We need a small four-wheeled unmanned ground robot for our field robotics lab. It drives over rough ground and ramps under radio control and records the terrain profile: pitch, roll, heading and distance travelled. Distance should be logged in steps of 1 mm or finer and must stay true when the driven wheels slip. Students will use it outdoors in dust, wet grass and splashes, but never in standing water. We'd build about five a year in our own small sheet-metal and machine shop. There's no money for moulds or press tools, and two people do everything.

It has to hold 1.5 m/s, run for 30 minutes hard on a charge, and climb 15 degree ramps, with the distance measurement still working as it drives on and off them. I want 40 mm clear under the body, and it must turn round on our 1 m wide test platform. It travels in a crate that is 750 x 550 x 350 mm inside and should stay under 20 kg. People will grab whatever grip is nearest, so any one grip must carry the whole machine. We also need somewhere to hook a safety line for ramp tests. Keep it on 24 V like our other vehicles.

Safety matters, because students stand close. There must be a stop control on the outside that survives a 200 N shove. If someone hits it, or the power or the control link drops out, the robot must come to rest within 1 m on the flat. I'd like to see the electronics without taking the cover off, and to get the battery out without disturbing the sensors.

# The design

**1. What the brief means in numbers**

I plan for 16 kg. The pieces may add up to nearer 17 kg, so I calculate with 170 N.

- **Ramp:** 170 N × sin 15° plus 5 % rolling drag is 52 N. On wheels of 76 mm radius that is 1.0 N m for each of four.
- **Uneven ground:** a stiff chassis can stand on two diagonal wheels. One wheel then carries 85 N, and 68 N sideways at a friction of 0.8.
- **Handling:** 170 N on one grip and 200 N on the stop button.

**2. Turning on a 1 m platform**

With front steering at 30° and a 245 mm wheelbase, the rear axle's middle runs on a radius of 245 / tan 30° = 424 mm. Half the width adds 245 mm, so the circle is over 1.3 m. I therefore drive the two sides at different speeds and let the tyres skid. The robot then turns in about 0.75 m.

Skidding costs torque, so the track (415 mm) is much wider than the wheelbase. The measuring wheel carries 10 N, which leaves 40 N on each driven wheel. At a friction of 0.8, a turn on the spot needs 0.8 × 40 N × 122.5 / 207.5 × 0.076 m = 1.4 N m a wheel. Dragging the measuring wheel sideways, 301 mm behind the middle, adds 0.8 × 10 N × 301 / (4 × 207.5) × 0.076 m = 0.2 N m. The total is a little over the motors' lasting torque, so this turn is short-time duty. With a wheelbase as long as the track, the first figure alone would be 2.4 N m.

There is no suspension. Springs would add their own pitch to the pitch that we measure. The price is that a wheel can lift on rough ground.

**3. Four motors, back to back**

One motor a side with chains would need twice the motor and two sealed chain runs. Instead each wheel has a 24 V, 50 W planetary gear motor, 27:1, giving 1.5 N m lasting at 250 rpm and 3 N m peak. On a 152 mm tyre that is 2.0 m/s. Each motor is 122.5 mm long, so a pair fits on one line between walls 284 mm apart.

**4. Keeping wheel loads out of the gearheads**

A wheel on the gearhead's own shaft would stand 65 mm from its face. The diagonal case would put about 10.7 N m of bending into a keyed 8 mm shaft. So each wheel has its own axle in two sealed 6001 bearings, 22 mm apart, in a turned housing on the chassis wall. The outer bearing sees about 370 N. An Oldham coupling passes only torque and takes up the offset between the shafts.

The axle is tempered stainless steel 420. Its weakest section is the 8 mm stub at the 3 mm cross hole, with a modulus of about 18 mm³. The side load gives 68 N × 76 mm = 5.2 N m, or about 285 MPa if the clamped wheel hub helps nothing. The bar has a tensile strength of 800 MPa. This leaves out the hole's notch, which about doubles the stress at its edge, and fatigue, as the bending reverses with every turn of the wheel. Both must be worked out before release; if the stub fails, it has to be thicker, with a hexagon hub to suit.

**5. Distance that wheel slip can't spoil**

Encoders on the driven wheels would count every skid. A free wheel trails behind on the centre line instead, where a turn on the spot drags it sideways and hardly rolls it.

- **Resolution:** the wheel is 105 mm across, so a turn is 330 mm. Through 1:1 gears to a 1,000-pulse encoder, one pulse is 0.33 mm.
- **Encoder position:** the gears raise the 58 mm encoder by 26 mm. On the wheel's own axis it would hang 23.5 mm above the ground.
- **Contact force:** the unit's weight gives about 8 N at the wheel and a torsion spring adds 2 N. Each newton from the spring takes 423.5 / 245 = 1.7 N off the rear axle, so I keep the spring light.
- **Travel:** the arm swings 40° up and 45° down, enough for a change of slope of about 21°. Two tails on the arm straddle one polyurethane bumper, which stops it both ways.
- **Reversing:** the pivot is only 11.5 mm above the wheel's axis. At a 40 mm step the push on the wheel passes 10.8 mm above the pivot, so 10 N × 91 / 10.8 = 84 N lifts the arm. The tyres can push with 0.8 × 160 N = 128 N, and the motors give the 84 N for a short time. At a 45 mm step the lever shrinks to 1.6 mm, which is too little.

**6. Chassis and battery**

The chassis is a tub with 8 mm aluminium 6061-T6 walls, thick enough for M4 threads in their edges. Pockets 5.5 mm deep take out weight. The floor is 2 mm sheet and a 3 mm base plate closes the top.

The 25.6 V, 10 Ah pack lies low between the motor pairs. Taking it out upward would mean removing cover, deck and sensors. It leaves downward with the floor, after ten screws. A slack loop in its leads lets it down far enough to be unplugged.

**7. Cover, grips and windows**

The cover is 2 mm aluminium 5052-H32: one folded top, two flat sides, welded and painted. Its arches sit on the liners of the wheel wells, which are welded to the base plate; the liners locate it and keep out the tyres' spray. Foam tape at chin and tail is pressed from 6 to 4.2 mm. The floor has four drains.

A closed metal cover would shield the radio, so the aerial stands under one of two tinted polycarbonate windows in the bonnet. Between them they show the computer, the radio and the front driver board, but the controller board only at a slant and the rear driver board not at all. A third window of the same size therefore lies lengthwise in the roof, over the controller board. Its opening ends 18 mm short of the bend and 20 mm behind the deck, so a look 15° off the vertical reaches the rear driver board.

Four 14 mm bars stand on posts, with 3 mm backing strips under the sheet. Lifted at mid-span, the longest sees 170 × 224 / 4 = 9.5 N m, or 35 MPa, against a yield of about 240 MPa. A 25 mm finger in a 3 mm glove needs 31 mm, so a gap of 24 mm would be too tight. The posts leave 44 mm, and the crate still has 350 − 332 = 18 mm of height to spare. The price is a harder pull on the sheet: lifted by the nose bar, the posts bring 170 N × 51 mm = 8.7 N m into it, where posts 20 mm shorter would bring 5.3 N m.

**8. Stopping, power and wiring**

The stop button opens the main relay and the brake relays. Each motor is then taken off its driver and shorted through 2.2 ohms. Loss of supply or the controller's watchdog does the same. On the flat this needs no mechanical brake, but it won't hold the robot on a slope: it creeps. Students stand close to the ramps, so the motors must get spring-applied brakes that the stop line holds open, and a wider tub to take them: plugs and leads already fill the 284 − 245 = 39 mm between the motors' backs. Whether the crate's spare width of 550 − 490 = 60 mm is enough for four brakes, and the stop line's 1.1 A fuse for their coils, has to be checked.

Four motors at their 5.8 A limit draw 23 A, so the main fuse is 25 A. Driver heat goes through soft pads into the base plate. The inertial sensor sits over the middle of the wheelbase, more than 100 mm above the motors. The battery leads run out and back in pairs to spare its compass. Two screws of the roof window end only 40 mm from the sensor's middle and 20 mm above its case, so the window screws are bought in black stainless steel, which is hardly magnetic. The measuring encoder's lead is clipped to the gear case and enters through a gland, with a slack loop for the arm's swing.

**9. Making five a year without tooling**

- **Cover, floor, base plate, deck, brackets:** laser-cut and folded, so they keep to a few sheet thicknesses and one bend radius for each.
- **Tub walls, measuring arm, gear case:** milled from plate or block, with seats that belong together cut in one set-up.
- **Housings, axles, sleeve, measuring wheel:** turned. Bearing journals are ground and flange holes drilled in jigs.
- **Windows:** routed from sheet.
- **Bought:** motors, couplings, bearings, tyres, rims, encoder, computer, inertial sensor, pack and panel parts.

**10. Assembly and service**

1. Screw the tub walls together and check the diagonals.
2. Fit motors and couplings, then the housings with their axles. Turn each axle until its tenon drops into the coupling.
3. Fit the measuring unit and hook its spring over the peg.
4. Add the welded base plate, battery straps, switch panel, boards and wiring, then the deck.
5. Fit the wheels.
6. Lower the cover and drive its 14 screws.
7. Plug in the battery and close the floor.
8. Test directions and the stop circuit, and calibrate the measuring wheel over a known length.

**11. Check against the brief**

| Target | Verdict |
|---|---|
| Crate 750 × 550 × 350 mm | Met as modelled: 675 × 490 × 332 mm. To be checked again with the wider tub |
| Under 20 kg | Estimated 16 to 17 kg without the brakes and the wider tub; to be weighed with them |
| 1.5 m/s | Met: 2.0 m/s at rated speed |
| 30 minutes, 24 V | Met for charge: 10 Ah / (4 × 2.8 A + 1 A) = 49 minutes. The motors' heat in the closed tub over such a run has still to be worked out |
| 15° ramps | Met: 1.0 of 1.5 N m; the arm follows about 21° |
| 40 mm under the body | Met under the chassis: 45.8 mm at the screw heads. Missed at the measuring arm, which runs at 28.5 mm and relies on being lifted; to be tested, and if it catches, it must get a sloping skid |
| Turn on 1 m | Met for space: about 0.75 m. At a friction of 0.8 it takes more than the motors' lasting torque, so it is short-time duty |
| 1 mm steps, true under slip | Resolution met: 0.33 mm. Accuracy to be tested |
| Pitch, roll and heading | The inertial sensor gives all three; how truly, must be tested on known slopes and bearings |
| Stop within 1 m | Estimated 0.5 m from 2 m/s once the relays drop; to be tested, above all with the delay before a lost link is noticed, for which (1 − 0.5) m / 2 m/s = 0.25 s is left |
| Safe for students beside the ramps | Missed: after a stop on a slope the robot creeps, until its motors have brakes |
| 200 N on the stop control | Panel held at top and bottom, but its bending isn't worked out yet; panel and button to be tested |
| Lift by any one grip | Bars met; the sheet round the posts to be tested, with the roof window in place |
| Safety line | There is an eye under the nose. Its lug and two M4 screws have yet to be calculated for the jerk of a sliding robot |
| Dust, wet grass and splashes | To be tested, above all at the roof window, where water can stand 4 mm deep; not for wading |
| View inside | Partly met: the controller board shows through the roof, and so does the rear driver board at a slant, but for corners under the panel's parts. The power board and the converter are hidden. Question to the buyer: must these two show too, at the price of a new layout? |
| Battery access | Met, though ten screws make a slow change |
| Five a year, no moulds or press tools | Met for tooling: no piece that we make needs a mould or press tool of its own. The hours it takes two people are still to be added up |

The compass is another weak spot. I expect about 1.5° of heading error at rated current, still to be measured.

The model that follows doesn't yet have the brakes with their wider tub. I can't release the robot for building until they are in it and the axle's stub has been worked out.

design.py (build123d, millimetres) builds the pieces and their assembly, and ends with product, the parts list, where each made piece names the folder of its shop programs. Its other words: bodies: what moves as one, the first standing still; joins: how the copies of a body hold; joints: a tree, each at 0 in the pose drawn; stops: copies that meet at the end of a range; couples: gears, screws, belts and cables; rolls: how it runs on the floor; springs: their two ends; cables: drawn only; order: each copy with the way it comes from, and how far; show: about six seconds of the product at work; along: threaded on before the wire is fixed; yearly: how many are made in a year; spec: the ratings, loads, sizes and flows of such a product; drives: what moves each axis; tolerances: datums, sizes and fits that matter, by piece. Part 1 of 3:

FILE: design.py
import functools
import math

from build123d import *

# Four-wheeled skid-steered robot that measures the terrain. The nose points to -x; its left side is -y.

# ---- Axes
WHEELBASE, TRACK = 245, 415
TYRE_D, TYRE_W = 152, 75
AXLE_X, AXLE_Z = WHEELBASE / 2, TYRE_D / 2

# ---- Shell: outer faces
SHEET, BEND_R = 2, {2: 2, 3: 4}  # inner radius of a bend, by the sheet's thickness
SHELL_Y = 220
CHIN_X, NOSE_X, BROW_X, EAVE_X, TAIL_X = -245, -260, -54, 183, 231
SKIRT_Z, KNEE_Z, NOSE_Z, ROOF_Z, TAIL_Z = 108, 157, 199, 274, 223
SHELL_LINE = [(CHIN_X, SKIRT_Z), (NOSE_X, KNEE_Z), (NOSE_X, NOSE_Z), (BROW_X, ROOF_Z), (EAVE_X, ROOF_Z), (TAIL_X, TAIL_Z), (TAIL_X, SKIRT_Z)]
ARCH_R = 88.5
SHELL_SCREWS = [(s * x, z) for s in (-1, 1) for x, z in ((198, 140), (AXLE_X, 174), (30, 120.5))]
NOTCH_W, NOTCH_Z = 180, 194  # the tail's notch for the switch panel

# ---- Windows, measured up the bonnet from the nose
WINDOW_UP, WINDOW_Y = 137.5, 107.5
ROOF_WINDOW_X = 88  # the third window lies lengthwise in the roof, close to the bend
WINDOW_L, WINDOW_W, WINDOW_R = 88, 154, 22
WINDOW_SCREWS = [(a * u, b * v) for u, v in ((49.5, 50), (25, 82.5)) for a in (-1, 1) for b in (-1, 1)]
PANE_LAP, PANE_T, PANE_HOLE = 13, 3, 4
SEAL_T, SEAL_FITTED, SEAL_SPACER_D, WASHER_T = 3, 2, 6, 0.5  # spacers in the foam set its squeeze

# ---- Bar handles
BAR_D, BAR_OFF, BAR_END, BAR_EDGE = 14, 51, 35, 0.8  # leaves 44 mm for a gloved hand
SHORT_SPAN, LONG_SPAN = 128, 224
RAIL_X, RAIL_Y = 66, 150
POST_D, POST_SINK, POST_SEAT = 10, 2.5, 10.2
POST_L = BAR_OFF - BAR_D / 2 + POST_SINK
BAR_TAP, BAR_DRILL = 8.7, 10
STRIP_W, STRIP_T = 20, 3  # backing strips

# ---- Tub
PLATE, FLOOR_T, BASE_T = 8, 2, 3
TUB_X, TUB_Y, BELLY_Z = 165, 150, 48
FLOOR_Z, BASE_Z = BELLY_Z + FLOOR_T, SKIRT_Z + BASE_T
TUB_IN = TUB_Y - PLATE
WALL_LOW, WALL_HIGH = FLOOR_Z - AXLE_Z, SKIRT_Z - AXLE_Z  # the walls' edges, from the axles
WALL_MID = (WALL_LOW + WALL_HIGH) / 2
CORNER_ROWS = (WALL_MID - 16, WALL_MID + 16)
SIDE_SCREWS, END_SCREWS = (-80, 0, 80), (-90, 90)
RIM_SCREWS = [(x, s * (TUB_Y - PLATE / 2)) for s in (-1, 1) for x in SIDE_SCREWS] + [(s * (TUB_X - PLATE / 2), y) for s in (-1, 1) for y in END_SCREWS]
EDGE_TAP = 10
DRAINS, DRAIN_D = [(a * 80, b * 125) for a in (-1, 1) for b in (-1, 1)], 4
FLANGE_RELIEF_L, FLANGE_RELIEF_DEEP = 32, 1.5  # the floor passes the flanges of the bearing housings
POCKET_H, POCKET_DEEP, POCKET_R = 25, 5.5, 6
SIDE_POCKETS, FRONT_POCKETS, REAR_POCKETS = [(0, 170)], [(-70, 105), (70, 105)], [(-97, 51), (60, 125)]  # middle, length
LUG_OUT, LUG_T, LUG_H, LUG_EYE = 14, 8, 46, 6
LUG_SCREWS, LUG_TAP, LUG_EYE_AT = (-4, 12), (9.5, 11), (LUG_OUT / 2, BELLY_Z - AXLE_Z + 11)

# ---- Base plate and wheel wells. The shell's four arches sit on the liners, which line up its screw holes and shut out the tyres' spray
BASE_FRONT, BASE_REAR, SHELL_PLAY = -241, 228, 0.3
BASE_Y = SHELL_Y - SHEET - SHELL_PLAY
WELL_Y, WELL_GAP, WELL_LAND = 154, 156, 4.5
FRAME_R, FRAME_BAR_Z, FRAME_Y = 109, 134, BASE_Y - SHEET
EAR_X, EAR_W, EAR_Z, EAR_L, EAR_LEAN = 210, 10, 156, 14, 30  # ears on the frames lead the shell's sides down
LINER_R, LINER_W = ARCH_R - SHEET, SHELL_Y - WELL_Y
LINER_FROM = math.degrees(math.asin((BASE_Z - AXLE_Z) / LINER_R))
MOTOR_GROMMET, BATTERY_GROMMET, BATTERY_GROMMET_AT = (35, 28, 41), (28, 20, 33), (81, -102)  # hole, bore, flange; the plugs pass through
HATCH_Y, HATCH_L, HATCH_W = 72, 46, 76

# ---- Seals at chin and tail: ledges in the shell come down on foam tape on the base plate
TAPE_W, TAPE_T, TAPE_FITTED, TAPE_IN = 8, 6, 4.2, 0.5
LEDGE_Z, CHIN_LEDGE_W, TAIL_LEDGE_W = BASE_Z + TAPE_FITTED, 15, 12
CHIN_LEAN = math.atan2(CHIN_X - NOSE_X, KNEE_Z - SKIRT_Z)
CHIN_LEDGE_X = CHIN_X + SHEET / math.cos(CHIN_LEAN) - (LEDGE_Z - SKIRT_Z) * math.tan(CHIN_LEAN)
TAIL_LEDGE_Y, TAIL_LEDGE_L = 160, 108

# ---- Wheel drive: distances from the robot's middle plane
MOTOR_D, GEARBOX_L, CAN_L, MOTOR_ENCODER_L = 42, 41.5, 67, 14
MOTOR_PILOT, MOTOR_PCD, MOTOR_SHAFT, MOTOR_OUT = 25, 35, 8, 18  # the face of a 42 mm planetary gearhead
KEY, KEY_L, KEY_SEAT, KEY_WAY = 3, 10, 1.8, 1.4  # DIN 6885, in the width that such gearheads have on their 8 mm shaft
MOTOR_PLUG_OFF, MOTOR_PLUG_L, MOTOR_LEADS_UP, MOTOR_PLUG_UP = 8, 4.5, 4, -5
MOTOR_SINK_D, MOTOR_SINK = 8, 4.3
SLIP = 0.04  # off a shaft that slides into a reamed or bored hole
FLANGE_D, FLANGE_T, FLANGE_PCD, SPIGOT_L = 58, 4, 48, 4.5
HOUSING_D, HOUSING_BORE, HOUSING_RELIEF, HOUSING_END = 38, 21, 24, 202
BEARING = (12, 28, 8, 17.1)  # 6001: bore, outside, width, inner ring
BEARING_IN, BEARING_OUT = 168, 190
CLIP = (29.4, 1.2, 1.3, 2.9, 4.8)  # DIN 472 28: groove, thickness, groove's width, ring's width, lug
END_PLAY = 0.15
# An Oldham coupling passes only torque from the gearhead to the axle, whose head is its second hub.
COUPLING_D, COUPLING_L, COUPLING_GAP, DISC_T, DISC_HOLE, TENON_W, TENON_H = 20, 10, 0.3, 6.4, 9, 5, 2.5
COUPLING_Y = TUB_IN + MOTOR_OUT - TENON_H - COUPLING_L  # the hub is set flush with the shaft's end
COUPLING_SCREW, COUPLING_SCREW_Z = (3, 4), 5.5
DISC_Y = COUPLING_Y + COUPLING_L + COUPLING_GAP
AXLE_FROM = DISC_Y + DISC_T + COUPLING_GAP - TENON_H
AXLE_END, COLLAR_D, COLLAR_L, STUB_D, WHEEL_BORE = 231, 16, 1, 8, 8.1
AXLE_THREAD_Y, AXLE_PIN_Y = 216, 208.5
HUB_Y, HUB_END = BEARING_OUT + BEARING[2], 212
HUB_AF, HUB_D, HUB_NOSE_L, HUB_SLOT_W, HUB_SLOT = 17, 19, 6, 3.1, 5.5  # hobby wheel hexagon, 17 across flats
HEXAGON = HUB_AF - 0.1

# ---- Rim: z from the tyre's middle
RIM_D, RIM_SEAT, RIM_BORE, RIM_BACK_LIP, RIM_HALF, RIM_LIP = 88, 82, 78, 84, 24.5, 2
SPOKES, SPOKE_WAIST, SPOKE_FLARE, SPOKE_FILLET = 5, 4.4, 5.5, 3.5
RIM_BOSS_D, RIM_EYE_D, RIM_SOCKET = 22.5, 23, 6
RIM_WEB = HUB_END - TRACK / 2
RIM_NUT, RIM_DISH = RIM_WEB + 5, RIM_WEB + 13
LUGS, LUG_HEIGHT = 16, 4
LUG_PLAN = [(20, -3), (21, 3), (8, 17), (-1, 29), (-4, 39), (-11, 39), (-7, 27), (2, 14)]  # along the tread, across it

# ---- Measuring unit: seen from the left, from the arm's pivot; z is the distance left of the middle plane
PIVOT_X, PIVOT_Z = 210, 64
ARM_LIFT, ARM_DROP = 40, 45  # the wheel follows a change of slope of 21 degrees either way
ROLLER_X, ROLLER_D = 301, 105
TREAD_CORD, TREAD_Z, TREAD_PINCH = 6, 5, 0.2  # two O-rings in grooves
ROLLER_RIM_D, ROLLER_SEAT = ROLLER_D - TREAD_CORD, ROLLER_D - 2 * TREAD_CORD
ROLLER = (ROLLER_X - PIVOT_X, ROLLER_D / 2 - PIVOT_Z)
MODULE, TEETH, BACKLASH, GEAR_ANGLE = 1, 36, 0.1, 46
GEAR_W, GEAR_L, GEAR_HUB, GEAR_Z = 6, 12, 24, 65


def polar(r, degrees, about=(0, 0)):
    return about[0] + r * math.cos(math.radians(degrees)), about[1] + r * math.sin(math.radians(degrees))


ENCODER = polar(MODULE * TEETH, GEAR_ANGLE, ROLLER)
ENCODER_D, ENCODER_L, ENCODER_CAP = 58, 30, 21
ENCODER_PILOT, ENCODER_PILOT_L, ENCODER_PCD, ENCODER_SHAFT_L = 50, 3, 42, 15  # 58 mm synchro flange, three M4
ENCODER_OUTLET = (-15, 7.5, 29)  # ahead of the axis, from the face, above the axis
ARM_Z, ARM_T, ARM_BOSS_R, ARM_NECK_R, ARM_TAIL, ARM_TAIL_W = 56, 8, 17, 14, 36, 10
CASE_Z, CASE_L, CASE_FLOOR, CASE_SEAT = ARM_Z + ARM_T, 20, 6, 2
ENCODER_Z = CASE_Z + CASE_L - CASE_SEAT
CASE_LOW_R, CASE_HIGH_R = 24, 31
CASE_ROOM_R, CASE_HOLE, CASE_NICHE, CASE_PLUG = 20.5, 20, 9, 5
HORN, HORN_R = (ENCODER[0] - 4.5, ENCODER[1] + 48), 8
KEY_ANGLE, KEY_Z = GEAR_ANGLE - 35, GEAR_Z + (GEAR_W + GEAR_L) / 2 - CASE_Z  # way in for a hexagon key
P_CLIP_REACH, P_CLIP_T, P_CLIP_R = 10.5, 1.2, 2.5
CASE_WAIST = polar(MODULE * TEETH / 2, GEAR_ANGLE, ROLLER)
CASE_SCREWS = [polar(20, GEAR_ANGLE + 90, CASE_WAIST), polar(20, GEAR_ANGLE - 90, CASE_WAIST), polar(26, GEAR_ANGLE, ENCODER)]
CASE_TAP, DOWEL_DEEP = 9.5, 6
CASE_DOWELS = [polar(26, GEAR_ANGLE + 75, ENCODER), polar(26, GEAR_ANGLE - 55, ENCODER)]
SMALL_BEARING = (8, 22, 7, 12.5)  # 608
SMALL_CLIP = (23, 1, 1.1, 2.5, 4.2)  # DIN 472 22
SMALL_IN, SMALL_OUT, CARRIER_END = 54, 37, 26.5
CARRIER_D, CARRIER_FLANGE, CARRIER_PCD, CARRIER_SPIGOT, CARRIER_BORE, CARRIER_RELIEF = 28, 44, 36, 20, 13, 18
SPINDLE_COLLAR, SPINDLE_END, SPINDLE_FLAT = 11, -4, 3.5
SPINDLE_STUD, SPINDLE_THREAD, SPINDLE_STEP = 6, 7, 10  # M6, where it ends, and the shoulder behind it
ROLLER_NOSE, ROLLER_BOSS, ROLLER_BOSS_Z, ROLLER_HALF, ROLLER_WEB, ROLLER_WALL, ROLLER_SCREW_Z = 12, 17, 24, 11, 4, 2, 19
ROLLER_HOLES, ROLLER_HOLE_D, ROLLER_HOLE_PCD = 5, 20, 56
FORK_T, FORK_IN, FORK_OUT, FORK_H, FORK_NOSE = 3, 5, 69, 50, 13
FORK_Z = FLOOR_Z + FORK_H / 2
FORK_MID = (FORK_IN + FORK_OUT) / 2
FORK_SCREWS = [(FORK_MID + a * 17, b * 15) for a in (-1, 1) for b in (-1, 1)]
PIVOT_D, BUSH_D, BUSH_PLAY = 8, 10, 0.3
PIN_GRIP, PIN_TIP, E_CLIP_T = FORK_OUT - FORK_IN + 2 * FORK_T + 1, 2.2, 0.7
PIVOT_GROOVE, GROOVE_W = 6, 0.8  # DIN 6799
PIN_HALF = PIN_GRIP / 2 + GROOVE_W + PIN_TIP
SLEEVE_D, SLEEVE_ARBOR, SLEEVE_FLANGE_T = 16, 18, 8
SLEEVE_SCREWS = [polar(13, 80 + 120 * k) for k in range(3)]
STOP_R, STOP_ANGLE = 34, 130
STOP = polar(STOP_R, STOP_ANGLE)
BUMPER_D, BUMPER_BORE, BUMPER_L = 20, 8.5, 16  # ISO 10069-1
STOP_SPACER_D, STOP_SPACER_L, STOP_PLAY = 12, 47, 0.5
TAIL_OFF = math.degrees(math.asin((ARM_TAIL_W + BUMPER_D) / 2 / STOP_R))
TAIL_ANGLES = (STOP_ANGLE - TAIL_OFF - ARM_LIFT, STOP_ANGLE + TAIL_OFF + ARM_DROP)
PEG_R, PEG_D, PEG_L = 36, 4, 24
ARM_ANGLE = math.degrees(math.atan2(ROLLER[1], ROLLER[0]))
PEG = polar(PEG_R, ARM_ANGLE)
# The spring adds 2 N to the unit's own 8 N at the wheel; more would take load off the rear axle.
WIRE, COIL_R, COIL_PITCH, COILS, SPRING_FREE, SPRING_Z, SPRING_LEGS = 1.8, 10.8, 3.2, 12, 85, 7, (33, 41)
COIL_FROM = 90 + STOP_ANGLE - math.degrees(math.asin((COIL_R + (WIRE + STOP_SPACER_D) / 2) / STOP_R))
COIL_TO = 270 + ARM_ANGLE + math.degrees(math.asin((COIL_R + (WIRE + PEG_D) / 2) / PEG_R))
COIL_WRAP = 360 * COILS + COIL_TO - COIL_FROM

# ---- Battery: it comes out downward with the floor, and leaves shell and deck in place
BATTERY, BATTERY_SOCKET, BATTERY_SOCKET_UP = (82, 216, 70), (6, 8, 16), 24
PAD_T, PAD_FITTED, BATTERY_PLAY = 6, 4, 1
BATTERY_Z = FLOOR_Z + SHEET + PAD_FITTED
TRAY_W, TRAY_H, TRAY_TAB, TRAY_SCREWS = 116, 25, 70, [(a * 50, b * 80) for a in (-1, 1) for b in (-1, 1)]
TRAY_Y, STRAP_X = BATTERY[1] / 2 + BATTERY_PLAY + SHEET, BATTERY[0] / 2 + BATTERY_PLAY + SHEET
STRAP_Y, STRAP_W, STRAP_FOOT, STRAP_SCREW_X = 92, 20, 64, 56
STRAP_H = BATTERY_Z + BATTERY[2] - BASE_Z
BAY = (BATTERY[0] + 6, BATTERY[1] + 6)

# ---- Deck and what it carries
PILLAR_L = 60
PILLARS = [(x, s * 126) for x in (-145, 0, 135) for s in (-1, 1)]
DECK_Z = BASE_Z + PILLAR_L + SHEET
DECK_FRONT, DECK_REAR, DECK_Y = -158, 145, 135
MIDDLE_WAY, REAR_WAY, WAY_R, TRIM_T, TRIM_LIP = (50, 44), (66, 34), 8, 1, 3  # openings for the leads, and the trim on their edges
MIDDLE_WAYS, REAR_WAYS = [(0, s * 85) for s in (-1, 1)], [(90, s * 96) for s in (-1, 1)]
COMPUTER_X, COMPUTER, COMPUTER_EAR = -98, (112, 150, 40), 14
DECK_WINDOWS = [(MIDDLE_WAYS, MIDDLE_WAY), (REAR_WAYS, REAR_WAY), ([(COMPUTER_X, 0)], (70, 110))]
COMPUTER_SCREWS = [(a * 40, b * (COMPUTER[1] + COMPUTER_EAR) / 2) for a in (-1, 1) for b in (-1, 1)]
RADIO_AT, RADIO, RADIO_SPAN = (-104, 112), (56, 34, 16), 40
BRIDGE_H, BRIDGE_W, BRIDGE_Y, BRIDGE_FOOT = 46, 44, 32, 54
BRIDGE_SCREWS = [(a * 13, b * 45) for a in (-1, 1) for b in (-1, 1)]
IMU, IMU_SCREWS = (38, 54, 22), [(a * 13, b * 18) for a in (-1, 1) for b in (-1, 1)]
CONVERTER_X, CONVERTER, CONVERTER_SPAN = -74, (44, 74, 30), 88

# ---- Boards: size, place, and the middle of each socket
BOARD_T, BOARD_EDGE, STANDOFF_L = 1.6, 4.5, 10
DRIVER, DRIVER_X, DRIVER_HELD = (60, 132), 176, (60, 90)  # the brake relays stand beyond the posts
DRIVER_SOCKETS = {"supply": (-22, 0), "motor a": (-20, 26), "motor b": (-20, -26), "signal": (24, 0), "brake": (24, 52)}
CHIP_X, HEAT_PAD = 4, (20, 36, 8)  # the bridge chip's heat goes down through a soft pad into the base plate
POWER, POWER_X = (52, 160), 73
POWER_SOCKETS = {"battery": (0, -68), "front": (-11, 68), "rear": (11, 68), "stop": (21, -34), "converter": (-19, -52), "logic": (-19, -31), "front brake": (-20, 14), "rear brake": (20.5, 18)}
CONTROL, CONTROL_X = (90, 130), 92
CONTROL_SOCKETS = {"power": (-22, -58), "encoder 1": (-38, -34), "encoder 2": (-38, 34), "encoder 3": (38, -42), "encoder 4": (38, 42), "encoder 5": (22, -58),
                   "front": (0, 58), "rear": (38, 0), "computer": (-38, -12), "imu": (-38, 12)}

# ---- Switch panel in the tail: y, z of each part
PANEL_X, PANEL_W, PANEL_TOP, PANEL_FOOT, PANEL_T = TAIL_X - SHEET, 196, 213, 23, 3
PANEL_LIP, PANEL_LEAN = 16, 30  # leads the shell's tail down
TAIL_SCREWS = [(s * 30, 200) for s in (-1, 1)]  # the shell's tail holds the panel's top against a blow on the stop button
PANEL_SCREWS = [(PANEL_X - 15, y) for y in (-75, 0, 75)]
STOP_AT, SWITCH_AT, FUSE_AT, SOCKET_AT, CHARGE_FUSE_AT, GLAND_AT = (60, 170), (-29, 176), (-58, 176), (2, 178), (-58, 148), (-29, 146)  # clear of the lifted measuring unit
PANEL_HOLES = [(STOP_AT, 22.3), (SWITCH_AT, 12.2), (FUSE_AT, 15.2), (SOCKET_AT, 12.2), (CHARGE_FUSE_AT, 15.2), (GLAND_AT, 12.2)]

# ---- Metric threads: pitch, clearance hole, hole for a self-clinching nut
PITCH = {3: 0.5, 4: 0.7, 5: 0.8, 6: 1, 8: 1.25}
CLEAR = {3: 3.4, 4: 4.5, 5: 5.5}
CLINCH_HOLE, STANDOFF_HOLE = 5.4, 4.2
LEAD_IN = 0.3
UP = (Align.CENTER, Align.CENTER, Align.MIN)
DOWN = (Align.CENTER, Align.CENTER, Align.MAX)


# ======== Helpers
def at(origin, z=(0, 0, 1), x=None):
    return Location(Plane(origin=origin, x_dir=x, z_dir=z))


def on_shell(k, along=None, y=0):
    """A place on face k of the shell: x runs aft along it, z points out. Without a distance, its middle."""
    a, b = (Vector(x, 0, z) for x, z in SHELL_LINE[k:k + 2])
    way = (b - a).normalized()
    return at(a + way * ((b - a).length / 2 if along is None else along) + Vector(0, y, 0), (-way.Z, 0, way.X), way)


WINDOWS = [on_shell(2, WINDOW_UP, s * WINDOW_Y) for s in (-1, 1)] + [on_shell(3, ROOF_WINDOW_X - BROW_X) * Rot(Z=90)]
SHORT_HANDLES = [on_shell(3, RAIL_X - BROW_X, s * RAIL_Y) for s in (-1, 1)] + [on_shell(4) * Rot(Z=90)]
LONG_HANDLE = on_shell(1) * Rot(Z=90)
POSTS = [place * Pos(s * span / 2, 0, 0) for place, span in [*((p, SHORT_SPAN) for p in SHORT_HANDLES), (LONG_HANDLE, LONG_SPAN)] for s in (-1, 1)]


def board_holes(size, x=0):
    """A post under each corner of the part that is held, and under the middle of a long one."""
    return [(x + a * (size[0] / 2 - BOARD_EDGE), b * (size[1] / 2 - BOARD_EDGE)) for a in (-1, 1) for b in (-1, 1)] + [(x, 0)] * (size[1] > 100)


LOW_STANDOFFS = board_holes(DRIVER_HELD, -DRIVER_X) + board_holes(DRIVER_HELD, DRIVER_X) + board_holes(POWER, POWER_X)
HIGH_STANDOFFS = board_holes(CONTROL, CONTROL_X)
STRAP_SCREWS = [(a * STRAP_SCREW_X, b * STRAP_Y) for b in (-1, 1) for a in (-1, 1)]
CONVERTER_SCREWS = [(CONVERTER_X, b * CONVERTER_SPAN / 2) for b in (-1, 1)]
BASE_NUTS = STRAP_SCREWS + CONVERTER_SCREWS + PANEL_SCREWS
DECK_NUTS = [(COMPUTER_X + x, y) for x, y in COMPUTER_SCREWS] + BRIDGE_SCREWS
RADIO_SCREWS = [(RADIO_AT[0] + a * RADIO_SPAN / 2, RADIO_AT[1]) for a in (-1, 1)]


def cut_circles(points, d):
    with Locations(*points):
        Circle(d / 2, mode=Mode.SUBTRACT)


def bore(d, depth):
    Cylinder(d / 2, depth, align=DOWN, mode=Mode.SUBTRACT)


def tapped(d, depth, drilled=None):
    """A blind thread at its major diameter, and the tap drill's hole below it."""
    bore(d, depth)
    bore(d - PITCH[d], drilled or depth + 3 * PITCH[d])


def bore_line(d, low, high):
    """A through bore with a lead-in at each end, from its low end to its high end."""
    return [(d / 2 + LEAD_IN, low), (d / 2, low + LEAD_IN), (d / 2, high - LEAD_IN), (d / 2 + LEAD_IN, high)]


def lead_in(builder, centre, d):
    """Chamfers both mouths of a bore along z."""
    mouths = builder.edges().filter_by(GeomType.CIRCLE).filter_by(lambda e: abs(e.radius - d / 2) < 1e-6 and math.dist(centre, tuple(e.arc_center)[:2]) < 1e-6)
    chamfer(mouths, LEAD_IN)


def half_section(points):
    """The section of a turned piece, as (radius, z)."""
    with BuildSketch(Plane.XZ) as section:
        with BuildLine():
            Polyline(*points, close=True)
        make_face()
    return section.sketch


def folded(line, t=SHEET, plane=Plane.XZ):
    """The section of a folded sheet, which lies to the right of the line."""
    with BuildSketch(plane) as section:
        ways = [(Vector(b) - Vector(a)).normalized() for a, b in zip(line, line[1:])]
        rights = [Vector(w.Y, -w.X) for w in ways]
        other = [Vector(p) + (a + b) * t / (1 + a.dot(b)) for p, a, b in zip(line, rights[:1] + rights, rights + rights[-1:])]
        with BuildLine():
            Polyline(*line, *other[::-1], close=True)
        make_face()
        for p, q, a, b in zip(line[1:], other[1:], ways, ways[1:]):
            inner, outer = (p, q) if a.cross(b).Z > 0 else (q, p)
            fillet(section.vertices().sort_by_distance(inner)[0], BEND_R[t])
            fillet(section.vertices().sort_by_distance(outer)[0], BEND_R[t] + t)
    return section.sketch


def belt_line(*circles):
    """The outline that a band takes round circles (centre, radius), listed anticlockwise."""
    touches = []
    for (p, r), (q, s) in zip(circles, circles[1:] + circles[:1]):
        angle = math.degrees(math.atan2(q[1] - p[1], q[0] - p[0]) - math.acos((r - s) / math.dist(p, q)))
        touches.append((angle, polar(r, angle, p), polar(s, angle, q)))
    with BuildSketch() as outline:
        with BuildLine():
            for (p, r), (before, _, start), (after, end, on) in zip(circles, touches[-1:] + touches, touches):
                ThreePointArc(start, polar(r, before + (after - before) % 360 / 2, p), end)
                Line(end, on)
        make_face()
    return outline.sketch


# ======== Shell
def make_shell_top():
    with BuildPart() as top:
        extrude(folded(SHELL_LINE), amount=SHELL_Y - SHEET, both=True)
        with BuildSketch(*[Plane(place) for place in WINDOWS]):
            RectangleRounded(WINDOW_L, WINDOW_W, WINDOW_R)
            with Locations(*WINDOW_SCREWS):
                Circle(CLEAR[3] / 2)
        extrude(amount=-SHEET, mode=Mode.SUBTRACT)
        with Locations(*POSTS):
            bore(CLEAR[5], SHEET)
        with Locations(*[on_shell(5, TAIL_Z - z, y) for y, z in TAIL_SCREWS]):
            bore(CLEAR[5], SHEET)
        with BuildSketch(Plane(on_shell(5, TAIL_Z - SKIRT_Z))):
            RectangleRounded(2 * (NOTCH_Z - SKIRT_Z), NOTCH_W, 8)
        extrude(amount=-SHEET, mode=Mode.SUBTRACT)
    return top.part


def make_shell_side():
    with BuildPart() as side:
        with BuildSketch() as outline:
            Polygon(*SHELL_LINE[::-1], align=None)
            fillet(outline.vertices().filter_by(lambda v: v.Y > SKIRT_Z + 1), BEND_R[SHEET] + SHEET)
            cut_circles([(-AXLE_X, AXLE_Z), (AXLE_X, AXLE_Z)], 2 * ARCH_R)
            cut_circles(SHELL_SCREWS, CLEAR[5])  # room for the scatter of two weldments
        extrude(amount=SHEET)
    return side.part


def strip(long, wide, thick):
    with BuildPart() as piece:
        Box(wide, long, thick, align=UP)
    return piece.part


def make_chin_ledge():
    return strip(2 * (SHELL_Y - SHEET), CHIN_LEDGE_W, SHEET)


def make_tail_ledge():
    return strip(TAIL_LEDGE_L, TAIL_LEDGE_W, SHEET)


def make_window():
    with BuildPart() as pane:
        with BuildSketch():
            RectangleRounded(WINDOW_L + 2 * PANE_LAP, WINDOW_W + 2 * PANE_LAP, WINDOW_R + PANE_LAP)
            cut_circles(WINDOW_SCREWS, PANE_HOLE)
        extrude(amount=PANE_T)
    return pane.part


def make_window_gasket():
    with BuildPart() as gasket:
        with BuildSketch():
            RectangleRounded(WINDOW_L + 2 * PANE_LAP, WINDOW_W + 2 * PANE_LAP, WINDOW_R + PANE_LAP)
            RectangleRounded(WINDOW_L, WINDOW_W, WINDOW_R, mode=Mode.SUBTRACT)
            cut_circles(WINDOW_SCREWS, SEAL_SPACER_D)
        extrude(amount=SEAL_T)
    return gasket.part


def handle_bar(span):
    with BuildPart() as bar:
        Cylinder(BAR_D / 2, span + 2 * BAR_END, rotation=(0, 90, 0))
        chamfer(bar.edges().filter_by(GeomType.CIRCLE), BAR_EDGE)
        with GridLocations(span, 0, 2, 1):
            with Locations((0, 0, BAR_D / 2)):
                bore(POST_SEAT, POST_SINK)
            with Locations((0, 0, BAR_D / 2 - POST_SINK)):
                tapped(5, BAR_TAP, BAR_DRILL)
    return bar.part


def make_short_handle():
    return handle_bar(SHORT_SPAN)


def make_long_handle():
    return handle_bar(LONG_SPAN)


def tube(outside, inside, length, edge=LEAD_IN):
    with BuildPart() as piece:
        Cylinder(outside / 2, length, align=UP)
        Hole(inside / 2)
        if edge:
            chamfer(piece.edges().filter_by(GeomType.CIRCLE), edge)
    return piece.part


def make_handle_post():  # bedded on sealant
    return tube(POST_D, CLEAR[5], POST_L)


def backing_strip(span):
    with BuildPart() as backing:
        with BuildSketch():
            RectangleRounded(span + 1.5 * STRIP_W, STRIP_W, 4)
            cut_circles([(-span / 2, 0), (span / 2, 0)], CLEAR[5])
        extrude(amount=STRIP_T)
    return backing.part


def make_short_strip():
    return backing_strip(SHORT_SPAN)


def make_long_strip():
    return backing_strip(LONG_SPAN)


# ======== Tub: each wall has x along it, y up from the axles and z outward
def tub_wall(length, edge_screws, pockets):
    with BuildPart() as wall:
        with Locations((0, WALL_MID)):
            Box(length, WALL_HIGH - WALL_LOW, PLATE, align=UP)
        with BuildSketch():
            for x, long in pockets:
                with Locations((x, WALL_MID)):
                    RectangleRounded(long, POCKET_H, POCKET_R)
        extrude(amount=POCKET_DEEP, mode=Mode.SUBTRACT)
        with Locations(*[at((x, y, PLATE / 2), (0, y, 0)) for x in edge_screws for y in (WALL_LOW, WALL_HIGH)]):
            tapped(4, EDGE_TAP)
    return wall.part


def make_side_plate():
    with BuildPart() as plate:
        add(tub_wall(2 * TUB_X, SIDE_SCREWS, SIDE_POCKETS))
        with Locations((-AXLE_X, 0, PLATE), (AXLE_X, 0, PLATE)):
            CounterSinkHole(MOTOR_PILOT / 2, MOTOR_PILOT / 2 + 0.3, counter_sink_angle=90)
            with PolarLocations(MOTOR_PCD / 2, 4):
                CounterBoreHole(CLEAR[4] / 2, MOTOR_SINK_D / 2, MOTOR_SINK)
            with PolarLocations(FLANGE_PCD / 2, 4, 45):
                bore(4, PLATE)
        with Locations(*[(s * (TUB_X - PLATE / 2), y, PLATE) for s in (-1, 1) for y in CORNER_ROWS]):
            bore(CLEAR[4], PLATE)
    return plate.part


def end_plate(pockets, holes, d):
    with BuildPart() as plate:
        add(tub_wall(2 * TUB_IN, END_SCREWS, pockets))
        with Locations(*[at((s * TUB_IN, y, PLATE / 2), (s, 0, 0)) for s in (-1, 1) for y in CORNER_ROWS]):
            tapped(4, EDGE_TAP)
        with Locations(*[(x, y, PLATE) for x, y in holes]):
            bore(d, PLATE)
    return plate.part


FRONT_HOLES = [(0, y) for y in LUG_SCREWS]
REAR_HOLES = [(-left, FORK_Z - AXLE_Z + up) for left, up in FORK_SCREWS]


def make_front_plate():
    return end_plate(FRONT_POCKETS, FRONT_HOLES, CLEAR[4])


def make_rear_plate():
    return end_plate(REAR_POCKETS, REAR_HOLES, 4)


def make_floor():
    with BuildPart() as floor:
        with BuildSketch():
            RectangleRounded(2 * TUB_X, 2 * TUB_Y, 1)
            cut_circles(RIM_SCREWS + TRAY_SCREWS, CLEAR[4])
            cut_circles(DRAINS, DRAIN_D)
            with GridLocations(WHEELBASE, 2 * TUB_Y, 2, 2):
                RectangleRounded(FLANGE_RELIEF_L, 2 * FLANGE_RELIEF_DEEP, 1, mode=Mode.SUBTRACT)
        extrude(amount=FLOOR_T)
    return floor.part


def make_tether_lug():
    low = BELLY_Z - AXLE_Z
    with BuildPart() as lug:
        with BuildSketch() as outline:
            with Locations((LUG_OUT / 2, low + LUG_H / 2)):
                Rectangle(LUG_OUT, LUG_H)
            fillet(outline.vertices().group_by(Axis.X)[-1], LUG_OUT / 2 - 1)
            cut_circles([LUG_EYE_AT], LUG_EYE)
        extrude(amount=LUG_T)
        with Locations(*[at((0, y, LUG_T / 2), (-1, 0, 0)) for y in LUG_SCREWS]):
            tapped(4, *LUG_TAP)
    return lug.part


# ======== Base plate and wheel wells, one weldment
def make_base_plate():
    with BuildPart() as base:
        with BuildSketch() as outline:
            with Locations(((BASE_FRONT + BASE_REAR) / 2, 0)):
                RectangleRounded(BASE_REAR - BASE_FRONT, 2 * BASE_Y, 2)
            with GridLocations(WHEELBASE, 2 * SHELL_Y, 2, 2):
                RectangleRounded(WELL_GAP, 2 * (SHELL_Y - WELL_Y), 2, mode=Mode.SUBTRACT)
            RectangleRounded(*BAY, 3, mode=Mode.SUBTRACT)
            with GridLocations(WHEELBASE, 2 * HATCH_Y, 2, 2):
                RectangleRounded(HATCH_L, HATCH_W, 10, mode=Mode.SUBTRACT)
            cut_circles([(-AXLE_X, 0), (AXLE_X, 0)], MOTOR_GROMMET[0])
            cut_circles([BATTERY_GROMMET_AT], BATTERY_GROMMET[0])
            cut_circles(RIM_SCREWS + PILLARS, CLEAR[4])
            cut_circles(BASE_NUTS, CLINCH_HOLE)
            cut_circles(LOW_STANDOFFS, STANDOFF_HOLE)
        extrude(amount=BASE_T)
    return base.part


def make_well_back():
    with BuildPart() as back:
        with BuildSketch():
            Circle(ARCH_R + WELL_LAND)
            split(bisect_by=Plane(origin=(0, BASE_Z - AXLE_Z), z_dir=(0, 1, 0)))
        extrude(amount=SHEET)
    return back.part


def make_well_liner():
    with BuildPart() as liner:
        with BuildSketch(Plane.XZ.rotated((0, 0, LINER_FROM))):
            with Locations((LINER_R, 0)):
                Rectangle(SHEET, LINER_W, align=Align.MIN)
        revolve(axis=Axis.Z, revolution_arc=180 - 2 * LINER_FROM)
    return liner.part


def frame_outline(ear_top):
    axles = [(-AXLE_X, AXLE_Z), (AXLE_X, AXLE_Z)]
    with BuildSketch() as outline:
        with Locations(*axles):
            Circle(FRAME_R)
        with Locations((0, AXLE_Z)):
            Rectangle(WHEELBASE, 2 * (FRAME_BAR_Z - AXLE_Z))
        with Locations((-EAR_X, BASE_Z), (EAR_X, BASE_Z)):
            Rectangle(EAR_W, ear_top - BASE_Z, align=(Align.CENTER, Align.MIN))
        cut_circles(axles, 2 * ARCH_R)
        split(bisect_by=Plane(origin=(0, BASE_Z), z_dir=(0, 1, 0)))
        cut_circles(SHELL_SCREWS, CLINCH_HOLE)
    return outline.face()


EAR_ROOT = EAR_Z - 2 * SHEET
EAR_LINE = [(EAR_ROOT, SHEET), (EAR_Z, SHEET), polar(EAR_L, -EAR_LEAN, (EAR_Z, SHEET))]


def make_arch_frame():
    with BuildPart() as frame:
        extrude(frame_outline(EAR_ROOT), amount=SHEET, dir=(0, 0, 1))
        for x in (-EAR_X, EAR_X):
            extrude(folded(EAR_LINE, plane=Plane.YZ.offset(x)), amount=EAR_W / 2, both=True)
    return frame.part


# ======== Wheel drive: z runs outward along the axle
def housing_line(z0, spigot, flange, body, end):
    """The outside of a flanged bearing housing, from the spigot's end to the mouth; the flange seats on z = 0."""
    s, f, b = (spigot - SLIP) / 2, flange / 2, body / 2
    return [(s - 0.5, z0), (s, z0 + 0.5), (s, 0), (f - 0.3, 0), (f, 0.3), (f, FLANGE_T - 0.3), (f - 0.3, FLANGE_T), (b, FLANGE_T), (b, end - 0.5), (b - 0.5, end)]


def seat_line(end, bearing, shoulder, relief, through):
    """The bore of a bearing housing, from its mouth inward; the shoulder touches the outer ring only."""
    r = bearing[1] / 2
    return [(r + 0.5, end), (r, end - 0.5), (r, shoulder), (relief / 2, shoulder), (relief / 2, shoulder - 1), (through / 2, shoulder - 1)]


HOUSING_OUTSIDE = housing_line(-SPIGOT_L, MOTOR_PILOT, FLANGE_D, HOUSING_D, HOUSING_END - TUB_Y)
HOUSING_INSIDE = seat_line(HOUSING_END - TUB_Y, BEARING, BEARING_IN - TUB_Y, HOUSING_RELIEF, HOUSING_BORE)
HOUSING_GROOVE = HUB_Y + END_PLAY - TUB_Y


def make_bearing_housing():  # its flange seats metal to metal, on a film of sealant
    with BuildPart() as housing:
        revolve(half_section(HOUSING_OUTSIDE + HOUSING_INSIDE + [(HOUSING_BORE / 2, -SPIGOT_L)]), Axis.Z)
        with Locations((0, 0, HOUSING_GROOVE + CLIP[2])):
            bore(CLIP[0], CLIP[2])
        with Locations((0, 0, FLANGE_T)), PolarLocations(FLANGE_PCD / 2, 4, 45):
            bore(CLEAR[4], FLANGE_T)
    return housing.part


def axle_line(journal=BEARING[0]):
    """The axle's outside, from its threaded end to the top of its tenon at z = 0."""
    h, c, j, s = COUPLING_D / 2, COLLAR_D / 2, journal / 2, STUB_D / 2
    line = [(s - 0.9, AXLE_END), (s, AXLE_END - 0.9), (s, HUB_Y - 0.5), (j - 0.5, HUB_Y - 0.5), (j, HUB_Y - 1), (j, BEARING_IN), (c - 0.3, BEARING_IN), (c, BEARING_IN - 0.3),
            (c, BEARING_IN - COLLAR_L), (h - 0.3, BEARING_IN - COLLAR_L), (h, BEARING_IN - COLLAR_L - 0.3), (h, AXLE_FROM)]
    return [(r, y - AXLE_FROM) for r, y in line]


def make_axle():
    with BuildPart() as axle:
        revolve(half_section([(0, AXLE_END - AXLE_FROM), *axle_line(), (0, 0)]), Axis.Z)
        with GridLocations(0, COUPLING_D + TENON_W - SLIP, 1, 2):
            Box(2 * COUPLING_D, COUPLING_D, TENON_H, align=UP, mode=Mode.SUBTRACT)  # leaves the tenon for the coupling's disc
        with Locations(at((0, STUB_D, AXLE_PIN_Y - AXLE_FROM), (0, 1, 0))):
            bore(3, 2 * STUB_D)
    return axle.part


def make_bearing_spacer():
    return tube(COLLAR_D, BEARING[0] + 0.2, BEARING_OUT - BEARING_IN - BEARING[2])


# ======== Bought: coupling, wheel hexagon and rim
def make_coupling_hub():
    with BuildPart() as hub:
        Cylinder(COUPLING_D / 2, COUPLING_L + TENON_H, align=UP)
        with Locations((0, 0, COUPLING_L)), GridLocations(COUPLING_D + TENON_W - SLIP, 0, 2, 1):
            Box(COUPLING_D, 2 * COUPLING_D, TENON_H, align=UP, mode=Mode.SUBTRACT)
        Hole(MOTOR_SHAFT / 2)
        chamfer(hub.edges().group_by(Axis.Z)[0], LEAD_IN)
        Box(MOTOR_SHAFT / 2 + KEY_WAY, KEY, COUPLING_L, align=(Align.MIN, Align.CENTER, Align.MIN), mode=Mode.SUBTRACT)
        with Locations(at((COUPLING_D / 2, 0, COUPLING_SCREW_Z), (1, 0, 0))):
            bore(COUPLING_SCREW[0], COUPLING_D / 2)
    return hub.part


def make_coupling_disc():
    w = TENON_W / 2
    slot = [(-w - 0.4, 0), (w + 0.4, 0), (w, 0.4), (w, TENON_H), (-w, TENON_H), (-w, 0.4)]
    with BuildPart() as disc:
        Cylinder(COUPLING_D / 2, DISC_T, align=UP)
        Hole(DISC_HOLE / 2)
        with BuildSketch(Plane.XZ, Plane(origin=(0, 0, DISC_T), x_dir=(0, 1, 0), z_dir=(-1, 0, 0))):
            Polygon(*slot, align=None)
        extrude(amount=COUPLING_D, both=True, mode=Mode.SUBTRACT)
    return disc.part


def make_key():
    with BuildPart() as key:
        Box(KEY_L, KEY, KEY, align=UP)
        chamfer(key.edges(), 0.2)
    return key.part


HUB_L = HUB_END - HUB_Y
HUB_LINE = [(HUB_D / 2 - 0.5, HUB_L), (HUB_D / 2, HUB_L - 0.5), (HUB_D / 2, HUB_NOSE_L), (COLLAR_D / 2, HUB_NOSE_L), (COLLAR_D / 2, 0.3), (COLLAR_D / 2 - 0.3, 0)]


def make_hexagon_hub():
    with BuildPart() as hub:
        revolve(half_section([*bore_line(WHEEL_BORE, 0, HUB_L), *HUB_LINE]), Axis.Z)
        with BuildSketch():
            RegularPolygon(HEXAGON / 2, 6, major_radius=False)
        extrude(amount=HUB_L, mode=Mode.INTERSECT)
        with Locations((0, 0, HUB_L)):
            Box(HUB_SLOT_W, HUB_D, HUB_SLOT, align=DOWN, mode=Mode.SUBTRACT)  # for the drive pin
    return hub.part


def spoke_gap():
    """The opening between the spoke on +x and the next."""
    with BuildSketch() as gap:
        Circle(RIM_BORE / 2 - 0.5)
        Circle(RIM_EYE_D / 2, mode=Mode.SUBTRACT)
        flare = math.tan(math.radians(SPOKE_FLARE))
        with PolarLocations(0, SPOKES):
            Polygon(*[(x, s * (SPOKE_WAIST / 2 + (x - RIM_EYE_D / 2) * flare)) for x, s in ((5, -1), (RIM_D, -1), (RIM_D, 1), (5, 1))], align=None, mode=Mode.SUBTRACT)
        fillet(gap.vertices(), SPOKE_FILLET)
    return gap.faces().sort_by_distance(polar(RIM_BORE / 3, 180 / SPOKES))[0]


def hexagon_socket():
    with BuildSketch() as socket:
        RegularPolygon(HUB_AF / 2, 6, major_radius=False)
        fillet(socket.vertices(), 1.6)
    return socket.face()


RIM_FRONT = [(RIM_BORE / 2 + 2, RIM_HALF), (RIM_BORE / 2, RIM_HALF - 2), (RIM_BORE / 2, RIM_DISH), (RIM_EYE_D / 2, RIM_NUT)]
RIM_BACK = [(RIM_BORE / 2 + 0.5, -RIM_HALF), (RIM_BORE / 2, 0.5 - RIM_HALF)]
RIM_OUTSIDE = [(RIM_BACK_LIP / 2 - 0.6, -RIM_HALF), (RIM_BACK_LIP / 2, 0.6 - RIM_HALF), (RIM_BACK_LIP / 2, RIM_LIP - RIM_HALF), (RIM_SEAT / 2, RIM_LIP - RIM_HALF),
               (RIM_SEAT / 2, RIM_HALF - RIM_LIP), (RIM_D / 2, RIM_HALF - RIM_LIP), (RIM_D / 2, RIM_HALF - 0.8), (RIM_D / 2 - 0.8, RIM_HALF)]


def make_rim():
    back = [(WHEEL_BORE / 2, RIM_NUT), (WHEEL_BORE / 2, RIM_WEB - RIM_SOCKET), (RIM_BOSS_D / 2, RIM_WEB - RIM_SOCKET), (RIM_BOSS_D / 2, RIM_WEB), (RIM_BORE / 2, RIM_WEB), *RIM_BACK[::-1]]
    with BuildPart() as rim:
        revolve(half_section(RIM_OUTSIDE + RIM_FRONT + back), Axis.Z)
        with BuildSketch(Plane.XY.offset(RIM_WEB)):
            with PolarLocations(0, SPOKES):
                add(spoke_gap())
        extrude(amount=RIM_HALF, mode=Mode.SUBTRACT)
        with BuildSketch(Plane.XY.offset(RIM_WEB)):
            add(hexagon_socket())
        extrude(amount=-RIM_SOCKET, mode=Mode.SUBTRACT)
        lead_in(rim, (0, 0), WHEEL_BORE)
    return rim.part


# ======== Measuring unit
def case_circles():
    return [(ROLLER, CASE_LOW_R), (ENCODER, CASE_HIGH_R)]


def arm_outline():
    with BuildSketch() as outline:
        add(belt_line(((0, 0), ARM_NECK_R), (ROLLER, CASE_LOW_R)))
        add(belt_line(*case_circles()))
        Circle(ARM_BOSS_R)
        for angle in TAIL_ANGLES:  # two tails straddle the bumper
            SlotCenterPoint(polar(ARM_TAIL / 2, angle), polar(ARM_TAIL - ARM_TAIL_W / 2, angle), ARM_TAIL_W)
        corners = [v for v in outline.vertices() if math.hypot(v.X, v.Y) < ARM_BOSS_R + ARM_TAIL_W / 2]
        fillet(corners + [outline.vertices().sort_by_distance(polar(CASE_LOW_R, 110, ROLLER))[0]], 4.5)
    return outline.face()


CARRIER_SCREWS = [polar(CARRIER_PCD / 2, GEAR_ANGLE + 120 * k, ROLLER) for k in range(3)]
ENCODER_SCREWS = [polar(ENCODER_PCD / 2, 90 + 120 * k, ENCODER) for k in range(3)]


def make_measuring_arm():
    with BuildPart() as arm:
        with BuildSketch():
            add(arm_outline())
            cut_circles([(0, 0)], SLEEVE_D)
            cut_circles([ROLLER], CARRIER_SPIGOT)
            cut_circles(CARRIER_SCREWS + CASE_DOWELS, 3)
            cut_circles(CASE_SCREWS, CLEAR[3])
            cut_circles(SLEEVE_SCREWS, CLEAR[4])
            cut_circles([PEG], PEG_D)
        extrude(amount=ARM_T)
        lead_in(arm, (0, 0), SLEEVE_D)
        lead_in(arm, ROLLER, CARRIER_SPIGOT)
    return arm.part


def gear_room():
    with BuildSketch() as room:
        with Locations(ROLLER, ENCODER):
            Circle(CASE_ROOM_R)
        fillet([v for v in room.vertices() if math.dist((v.X, v.Y), CASE_WAIST) < CASE_ROOM_R * 0.6], 2)
    return room.face()


def horn_outline():
    return belt_line(*case_circles(), (HORN, HORN_R), ((HORN[0] - 12, HORN[1]), HORN_R))


def make_gear_case():
    with BuildPart() as case:
        extrude(belt_line(*case_circles()), amount=CASE_L, dir=(0, 0, 1))
        with BuildSketch(Plane.XY.offset(CASE_L)):
            add(horn_outline())  # the horn carries the lead's clip
        extrude(amount=-CASE_FLOOR)
        extrude(gear_room(), amount=CASE_L - CASE_FLOOR, dir=(0, 0, 1), mode=Mode.SUBTRACT)
        with Locations((*ENCODER, CASE_L)):
            CounterBoreHole(CASE_HOLE / 2, ENCODER_PILOT / 2, CASE_SEAT, CASE_FLOOR)
            Cone(ENCODER_PILOT / 2, ENCODER_PILOT / 2 + LEAD_IN, LEAD_IN, align=DOWN, mode=Mode.SUBTRACT)
        with Locations((*HORN, CASE_L)):
            bore(4, CASE_FLOOR)
        with Locations(*[at((*p, 0), (0, 0, -1)) for p in ENCODER_SCREWS]):
            bore(CASE_NICHE, CASE_L - CASE_FLOOR)
            bore(CLEAR[4], CASE_L)
        with Locations(*[at((*p, 0), (0, 0, -1)) for p in CASE_SCREWS]):
            tapped(3, CASE_TAP)
        with Locations(*[at((*p, 0), (0, 0, -1)) for p in CASE_DOWELS]):
            bore(3, DOWEL_DEEP)
        with Locations(at((*polar(CASE_HIGH_R + 1, KEY_ANGLE, ENCODER), KEY_Z), (*polar(1, KEY_ANGLE), 0))):
            bore(CASE_PLUG, CASE_HIGH_R)  # plugged way in for the set screw's key
    return case.part


def make_gear():  # a stock gear
    pitch_r = MODULE * TEETH / 2
    base_r, tip_r, root_r = pitch_r * math.cos(math.radians(20)), pitch_r + MODULE, pitch_r - 1.25 * MODULE
    involute = lambda r: math.tan(a := math.acos(min(base_r / r, 1))) - a
    half = lambda r: math.degrees((math.pi * MODULE / 2 - BACKLASH) / (2 * pitch_r) + involute(pitch_r) - involute(r))
    with BuildPart() as gear:
        with BuildSketch():
            with BuildLine():
                for k in range(TEETH):
                    mid, on = 360 * k / TEETH, 360 * (k + 1) / TEETH
                    for s in (-1, 1):
                        ThreePointArc(*[polar(r, mid + s * half(r)) for r in (root_r, pitch_r, tip_r)])
                    Line(polar(tip_r, mid - half(tip_r)), polar(tip_r, mid + half(tip_r)))
                    Line(polar(root_r, mid + half(root_r)), polar(root_r, on - half(root_r)))
            make_face()
        extrude(amount=GEAR_W)
        Cylinder(GEAR_HUB / 2, GEAR_L, align=UP)
        Hole(SMALL_BEARING[0] / 2)
        lead_in(gear, (0, 0), SMALL_BEARING[0])
        with Locations(at((GEAR_HUB / 2, 0, (GEAR_W + GEAR_L) / 2), (1, 0, 0))):
            bore(3, GEAR_HUB / 2)
    return gear.part


CARRIER_OUTSIDE = housing_line(-SPIGOT_L, CARRIER_SPIGOT, CARRIER_FLANGE, CARRIER_D, ARM_Z - CARRIER_END)
CARRIER_INSIDE = seat_line(ARM_Z - CARRIER_END, SMALL_BEARING, ARM_Z - SMALL_IN, CARRIER_RELIEF, CARRIER_BORE)
ROLLER_Z = SMALL_OUT - SMALL_BEARING[2]
CARRIER_GROOVE = ARM_Z - ROLLER_Z + END_PLAY


def make_measuring_housing():
    with BuildPart() as housing:
        revolve(half_section(CARRIER_OUTSIDE + CARRIER_INSIDE + [(CARRIER_BORE / 2, -SPIGOT_L)]), Axis.Z)
        with Locations((0, 0, CARRIER_GROOVE + SMALL_CLIP[2])):
            bore(SMALL_CLIP[0], SMALL_CLIP[2])
        with Locations((0, 0, FLANGE_T)), PolarLocations(CARRIER_PCD / 2, 3):
            bore(CLEAR[3], FLANGE_T)
    return housing.part


def spindle_line(journal=SMALL_BEARING[0]):
    """The measuring axle's outside, from its threaded end to the gear's end."""
    j, s, c, end = journal / 2, (SMALL_BEARING[0] - SLIP) / 2, SPINDLE_COLLAR / 2, GEAR_Z + GEAR_L
    stud = [(SPINDLE_STUD / 2 - 0.7, SPINDLE_END), (SPINDLE_STUD / 2, SPINDLE_END + 0.7), (SPINDLE_STUD / 2, SPINDLE_STEP - 1), (s, SPINDLE_STEP)]
    return [*stud, (s, ROLLER_Z + 0.5), (j, ROLLER_Z + 1), (j, SMALL_IN), (c, SMALL_IN), (c, GEAR_Z), (s, GEAR_Z), (s, end - 0.5), (s - 0.5, end)]


SPINDLE_FLATS, FLAT_W = (ROLLER_SCREW_Z, CASE_Z + KEY_Z - 0.5), 6


def make_measuring_axle():
    with BuildPart() as axle:
        revolve(half_section([(0, SPINDLE_END), *spindle_line(), (0, GEAR_Z + GEAR_L)]), Axis.Z)
        with Locations(*[(SPINDLE_FLAT + 1, 0, z) for z in SPINDLE_FLATS]):
            Box(2, SPINDLE_COLLAR, FLAT_W, mode=Mode.SUBTRACT)  # flats for the set screws
    return axle.part


def make_measuring_spacer():
    return tube(SPINDLE_COLLAR, SMALL_BEARING[0] + 0.2, SMALL_IN - SMALL_OUT - SMALL_BEARING[2])


ROLLER_HUB = [(ROLLER_NOSE / 2 - 0.3, ROLLER_Z), (ROLLER_NOSE / 2, ROLLER_Z - 0.3), (ROLLER_NOSE / 2, ROLLER_BOSS_Z), (ROLLER_BOSS / 2, ROLLER_BOSS_Z), (ROLLER_BOSS / 2, ROLLER_HALF),
              (ROLLER_RIM_D / 2 - 0.8, ROLLER_HALF), (ROLLER_RIM_D / 2, ROLLER_HALF - 0.8)]

ROLLER_RIM = [(ROLLER_RIM_D / 2, 0.8 - ROLLER_HALF), (ROLLER_RIM_D / 2 - 0.8, -ROLLER_HALF)]
ROLLER_CUP = [(ROLLER_SEAT / 2 - ROLLER_WALL, -ROLLER_HALF), (ROLLER_SEAT / 2 - ROLLER_WALL, ROLLER_HALF - ROLLER_WEB)]
TREAD_GROOVE = TREAD_CORD - TREAD_PINCH


def make_measuring_wheel():
    with BuildPart() as wheel:
        revolve(half_section([*bore_line(SMALL_BEARING[0], ROLLER_HALF - ROLLER_WEB, ROLLER_Z), *ROLLER_HUB, *ROLLER_RIM, *ROLLER_CUP]), Axis.Z)
        with BuildSketch(Plane.XZ):
            with Locations((ROLLER_D / 2, -TREAD_Z), (ROLLER_D / 2, TREAD_Z)):
                Rectangle(ROLLER_D - ROLLER_SEAT, TREAD_GROOVE)
        revolve(axis=Axis.Z, mode=Mode.SUBTRACT)
        with Locations((0, 0, ROLLER_HALF)), PolarLocations(ROLLER_HOLE_PCD / 2, ROLLER_HOLES):
            bore(ROLLER_HOLE_D, ROLLER_WEB)
        with Locations(at((ROLLER_BOSS / 2, 0, ROLLER_SCREW_Z), (1, 0, 0))):
            bore(4, ROLLER_BOSS / 2)
    return wheel.part


def make_measuring_tread():  # a bought O-ring, as it sits stretched in its groove
    with BuildPart() as ring:
        Torus((ROLLER_SEAT + TREAD_CORD) / 2, TREAD_CORD / 2)
    return ring.part


FORK_BACK = TUB_X - PIVOT_X
FORK_PINS = [(x, y + PIVOT_Z - FORK_Z) for x, y in (STOP, (0, 0))]
FORK_LINE = [(FORK_NOSE, FORK_IN - FORK_T), (FORK_BACK, FORK_IN - FORK_T), (FORK_BACK, FORK_OUT + FORK_T), (FORK_NOSE, FORK_OUT + FORK_T)]


def make_arm_bracket():
    with BuildPart() as fork:
        extrude(folded(FORK_LINE, FORK_T), amount=FORK_H / 2, both=True)
        with BuildSketch() as cheek:
            with Locations((FORK_NOSE, 0)):
                Rectangle(FORK_NOSE - FORK_BACK, FORK_H, align=(Align.MAX, Align.CENTER))
            fillet(cheek.vertices().group_by(Axis.X)[-1], FORK_NOSE)
            cut_circles(FORK_PINS, PIVOT_D)
        extrude(amount=FORK_OUT + FORK_T, mode=Mode.INTERSECT)
        with Locations(*[at((FORK_BACK + FORK_T, up, left), (1, 0, 0)) for left, up in FORK_SCREWS]):
            bore(CLEAR[4], FORK_T)
    return fork.part


SLEEVE_FROM, SLEEVE_TO = FORK_IN + BUSH_PLAY + 1, FORK_OUT - BUSH_PLAY - 1
SLEEVE_SPIGOT, SLEEVE_BACK = (SLEEVE_D - SLIP) / 2, ARM_Z - SLEEVE_FLANGE_T
SLEEVE_LINE = [(SLEEVE_SPIGOT - 0.5, SLEEVE_TO), (SLEEVE_SPIGOT, SLEEVE_TO - 0.5), (SLEEVE_SPIGOT, ARM_Z), (ARM_BOSS_R - 0.3, ARM_Z), (ARM_BOSS_R, ARM_Z - 0.3),
               (ARM_BOSS_R, SLEEVE_BACK + 0.3), (ARM_BOSS_R - 0.3, SLEEVE_BACK), (SLEEVE_ARBOR / 2, SLEEVE_BACK), (SLEEVE_ARBOR / 2, SLEEVE_FROM + 0.5), (SLEEVE_ARBOR / 2 - 0.5, SLEEVE_FROM)]


def make_pivot_sleeve():  # its flange takes the tilt of the offset wheel
    with BuildPart() as sleeve:
        revolve(half_section([*bore_line(BUSH_D, SLEEVE_FROM, SLEEVE_TO), *SLEEVE_LINE]), Axis.Z)
        with Locations(*[(x, y, ARM_Z) for x, y in SLEEVE_SCREWS]):
            bore(4, SLEEVE_FLANGE_T)
    return sleeve.part


def make_arm_pin():  # one is the pivot, one carries the bumper
    with BuildPart() as pin:
        Cylinder((PIVOT_D - SLIP) / 2, 2 * PIN_HALF)
        chamfer(pin.edges().filter_by(GeomType.CIRCLE), 0.5)
        with BuildSketch(Plane.XY.offset(PIN_GRIP / 2), Plane.XY.offset(-PIN_GRIP / 2 - GROOVE_W)):
            Circle(PIVOT_D)
            Circle(PIVOT_GROOVE / 2, mode=Mode.SUBTRACT)
        extrude(amount=GROOVE_W, mode=Mode.SUBTRACT)
    return pin.part


def make_stop_spacer():  # keeps the bumper in line with the arm's tails, and takes the spring's fixed leg
    return tube(STOP_SPACER_D, PIVOT_D + 0.1, STOP_SPACER_L)


def spring_ends():
    """The coil's two ends, each with the way its leg leaves."""
    return [(Vector(*polar(COIL_R, a), z), Vector(*polar(s, a + 90))) for a, z, s in ((COIL_FROM, 0, -1), (COIL_TO, COIL_PITCH * COIL_WRAP / 360, 1))]


SPRING_TIPS = [p + way * leg for (p, way), leg in zip(spring_ends(), SPRING_LEGS)]


def make_arm_spring():
    with BuildPart() as spring:
        with BuildLine() as path:
            add(Edge.make_helix(COIL_PITCH, COIL_PITCH * COIL_WRAP / 360, COIL_R).rotate(Axis.Z, COIL_FROM))
        with BuildSketch(Plane(origin=path.line @ 0, z_dir=path.line % 0)):
            Circle(WIRE / 2)
        sweep(path=path.line, is_frenet=True)
        for end, (_, way), leg in zip(spring.faces().filter_by(GeomType.PLANE).sort_by(Axis.Z), spring_ends(), SPRING_LEGS):
            extrude(end, amount=leg, dir=way)
    return spring.part


# ======== Battery tray, deck and panel
TRAY_LINE = [(TRAY_Y, TRAY_H), (TRAY_Y, 0), (-TRAY_Y, 0), (-TRAY_Y, TRAY_H)]
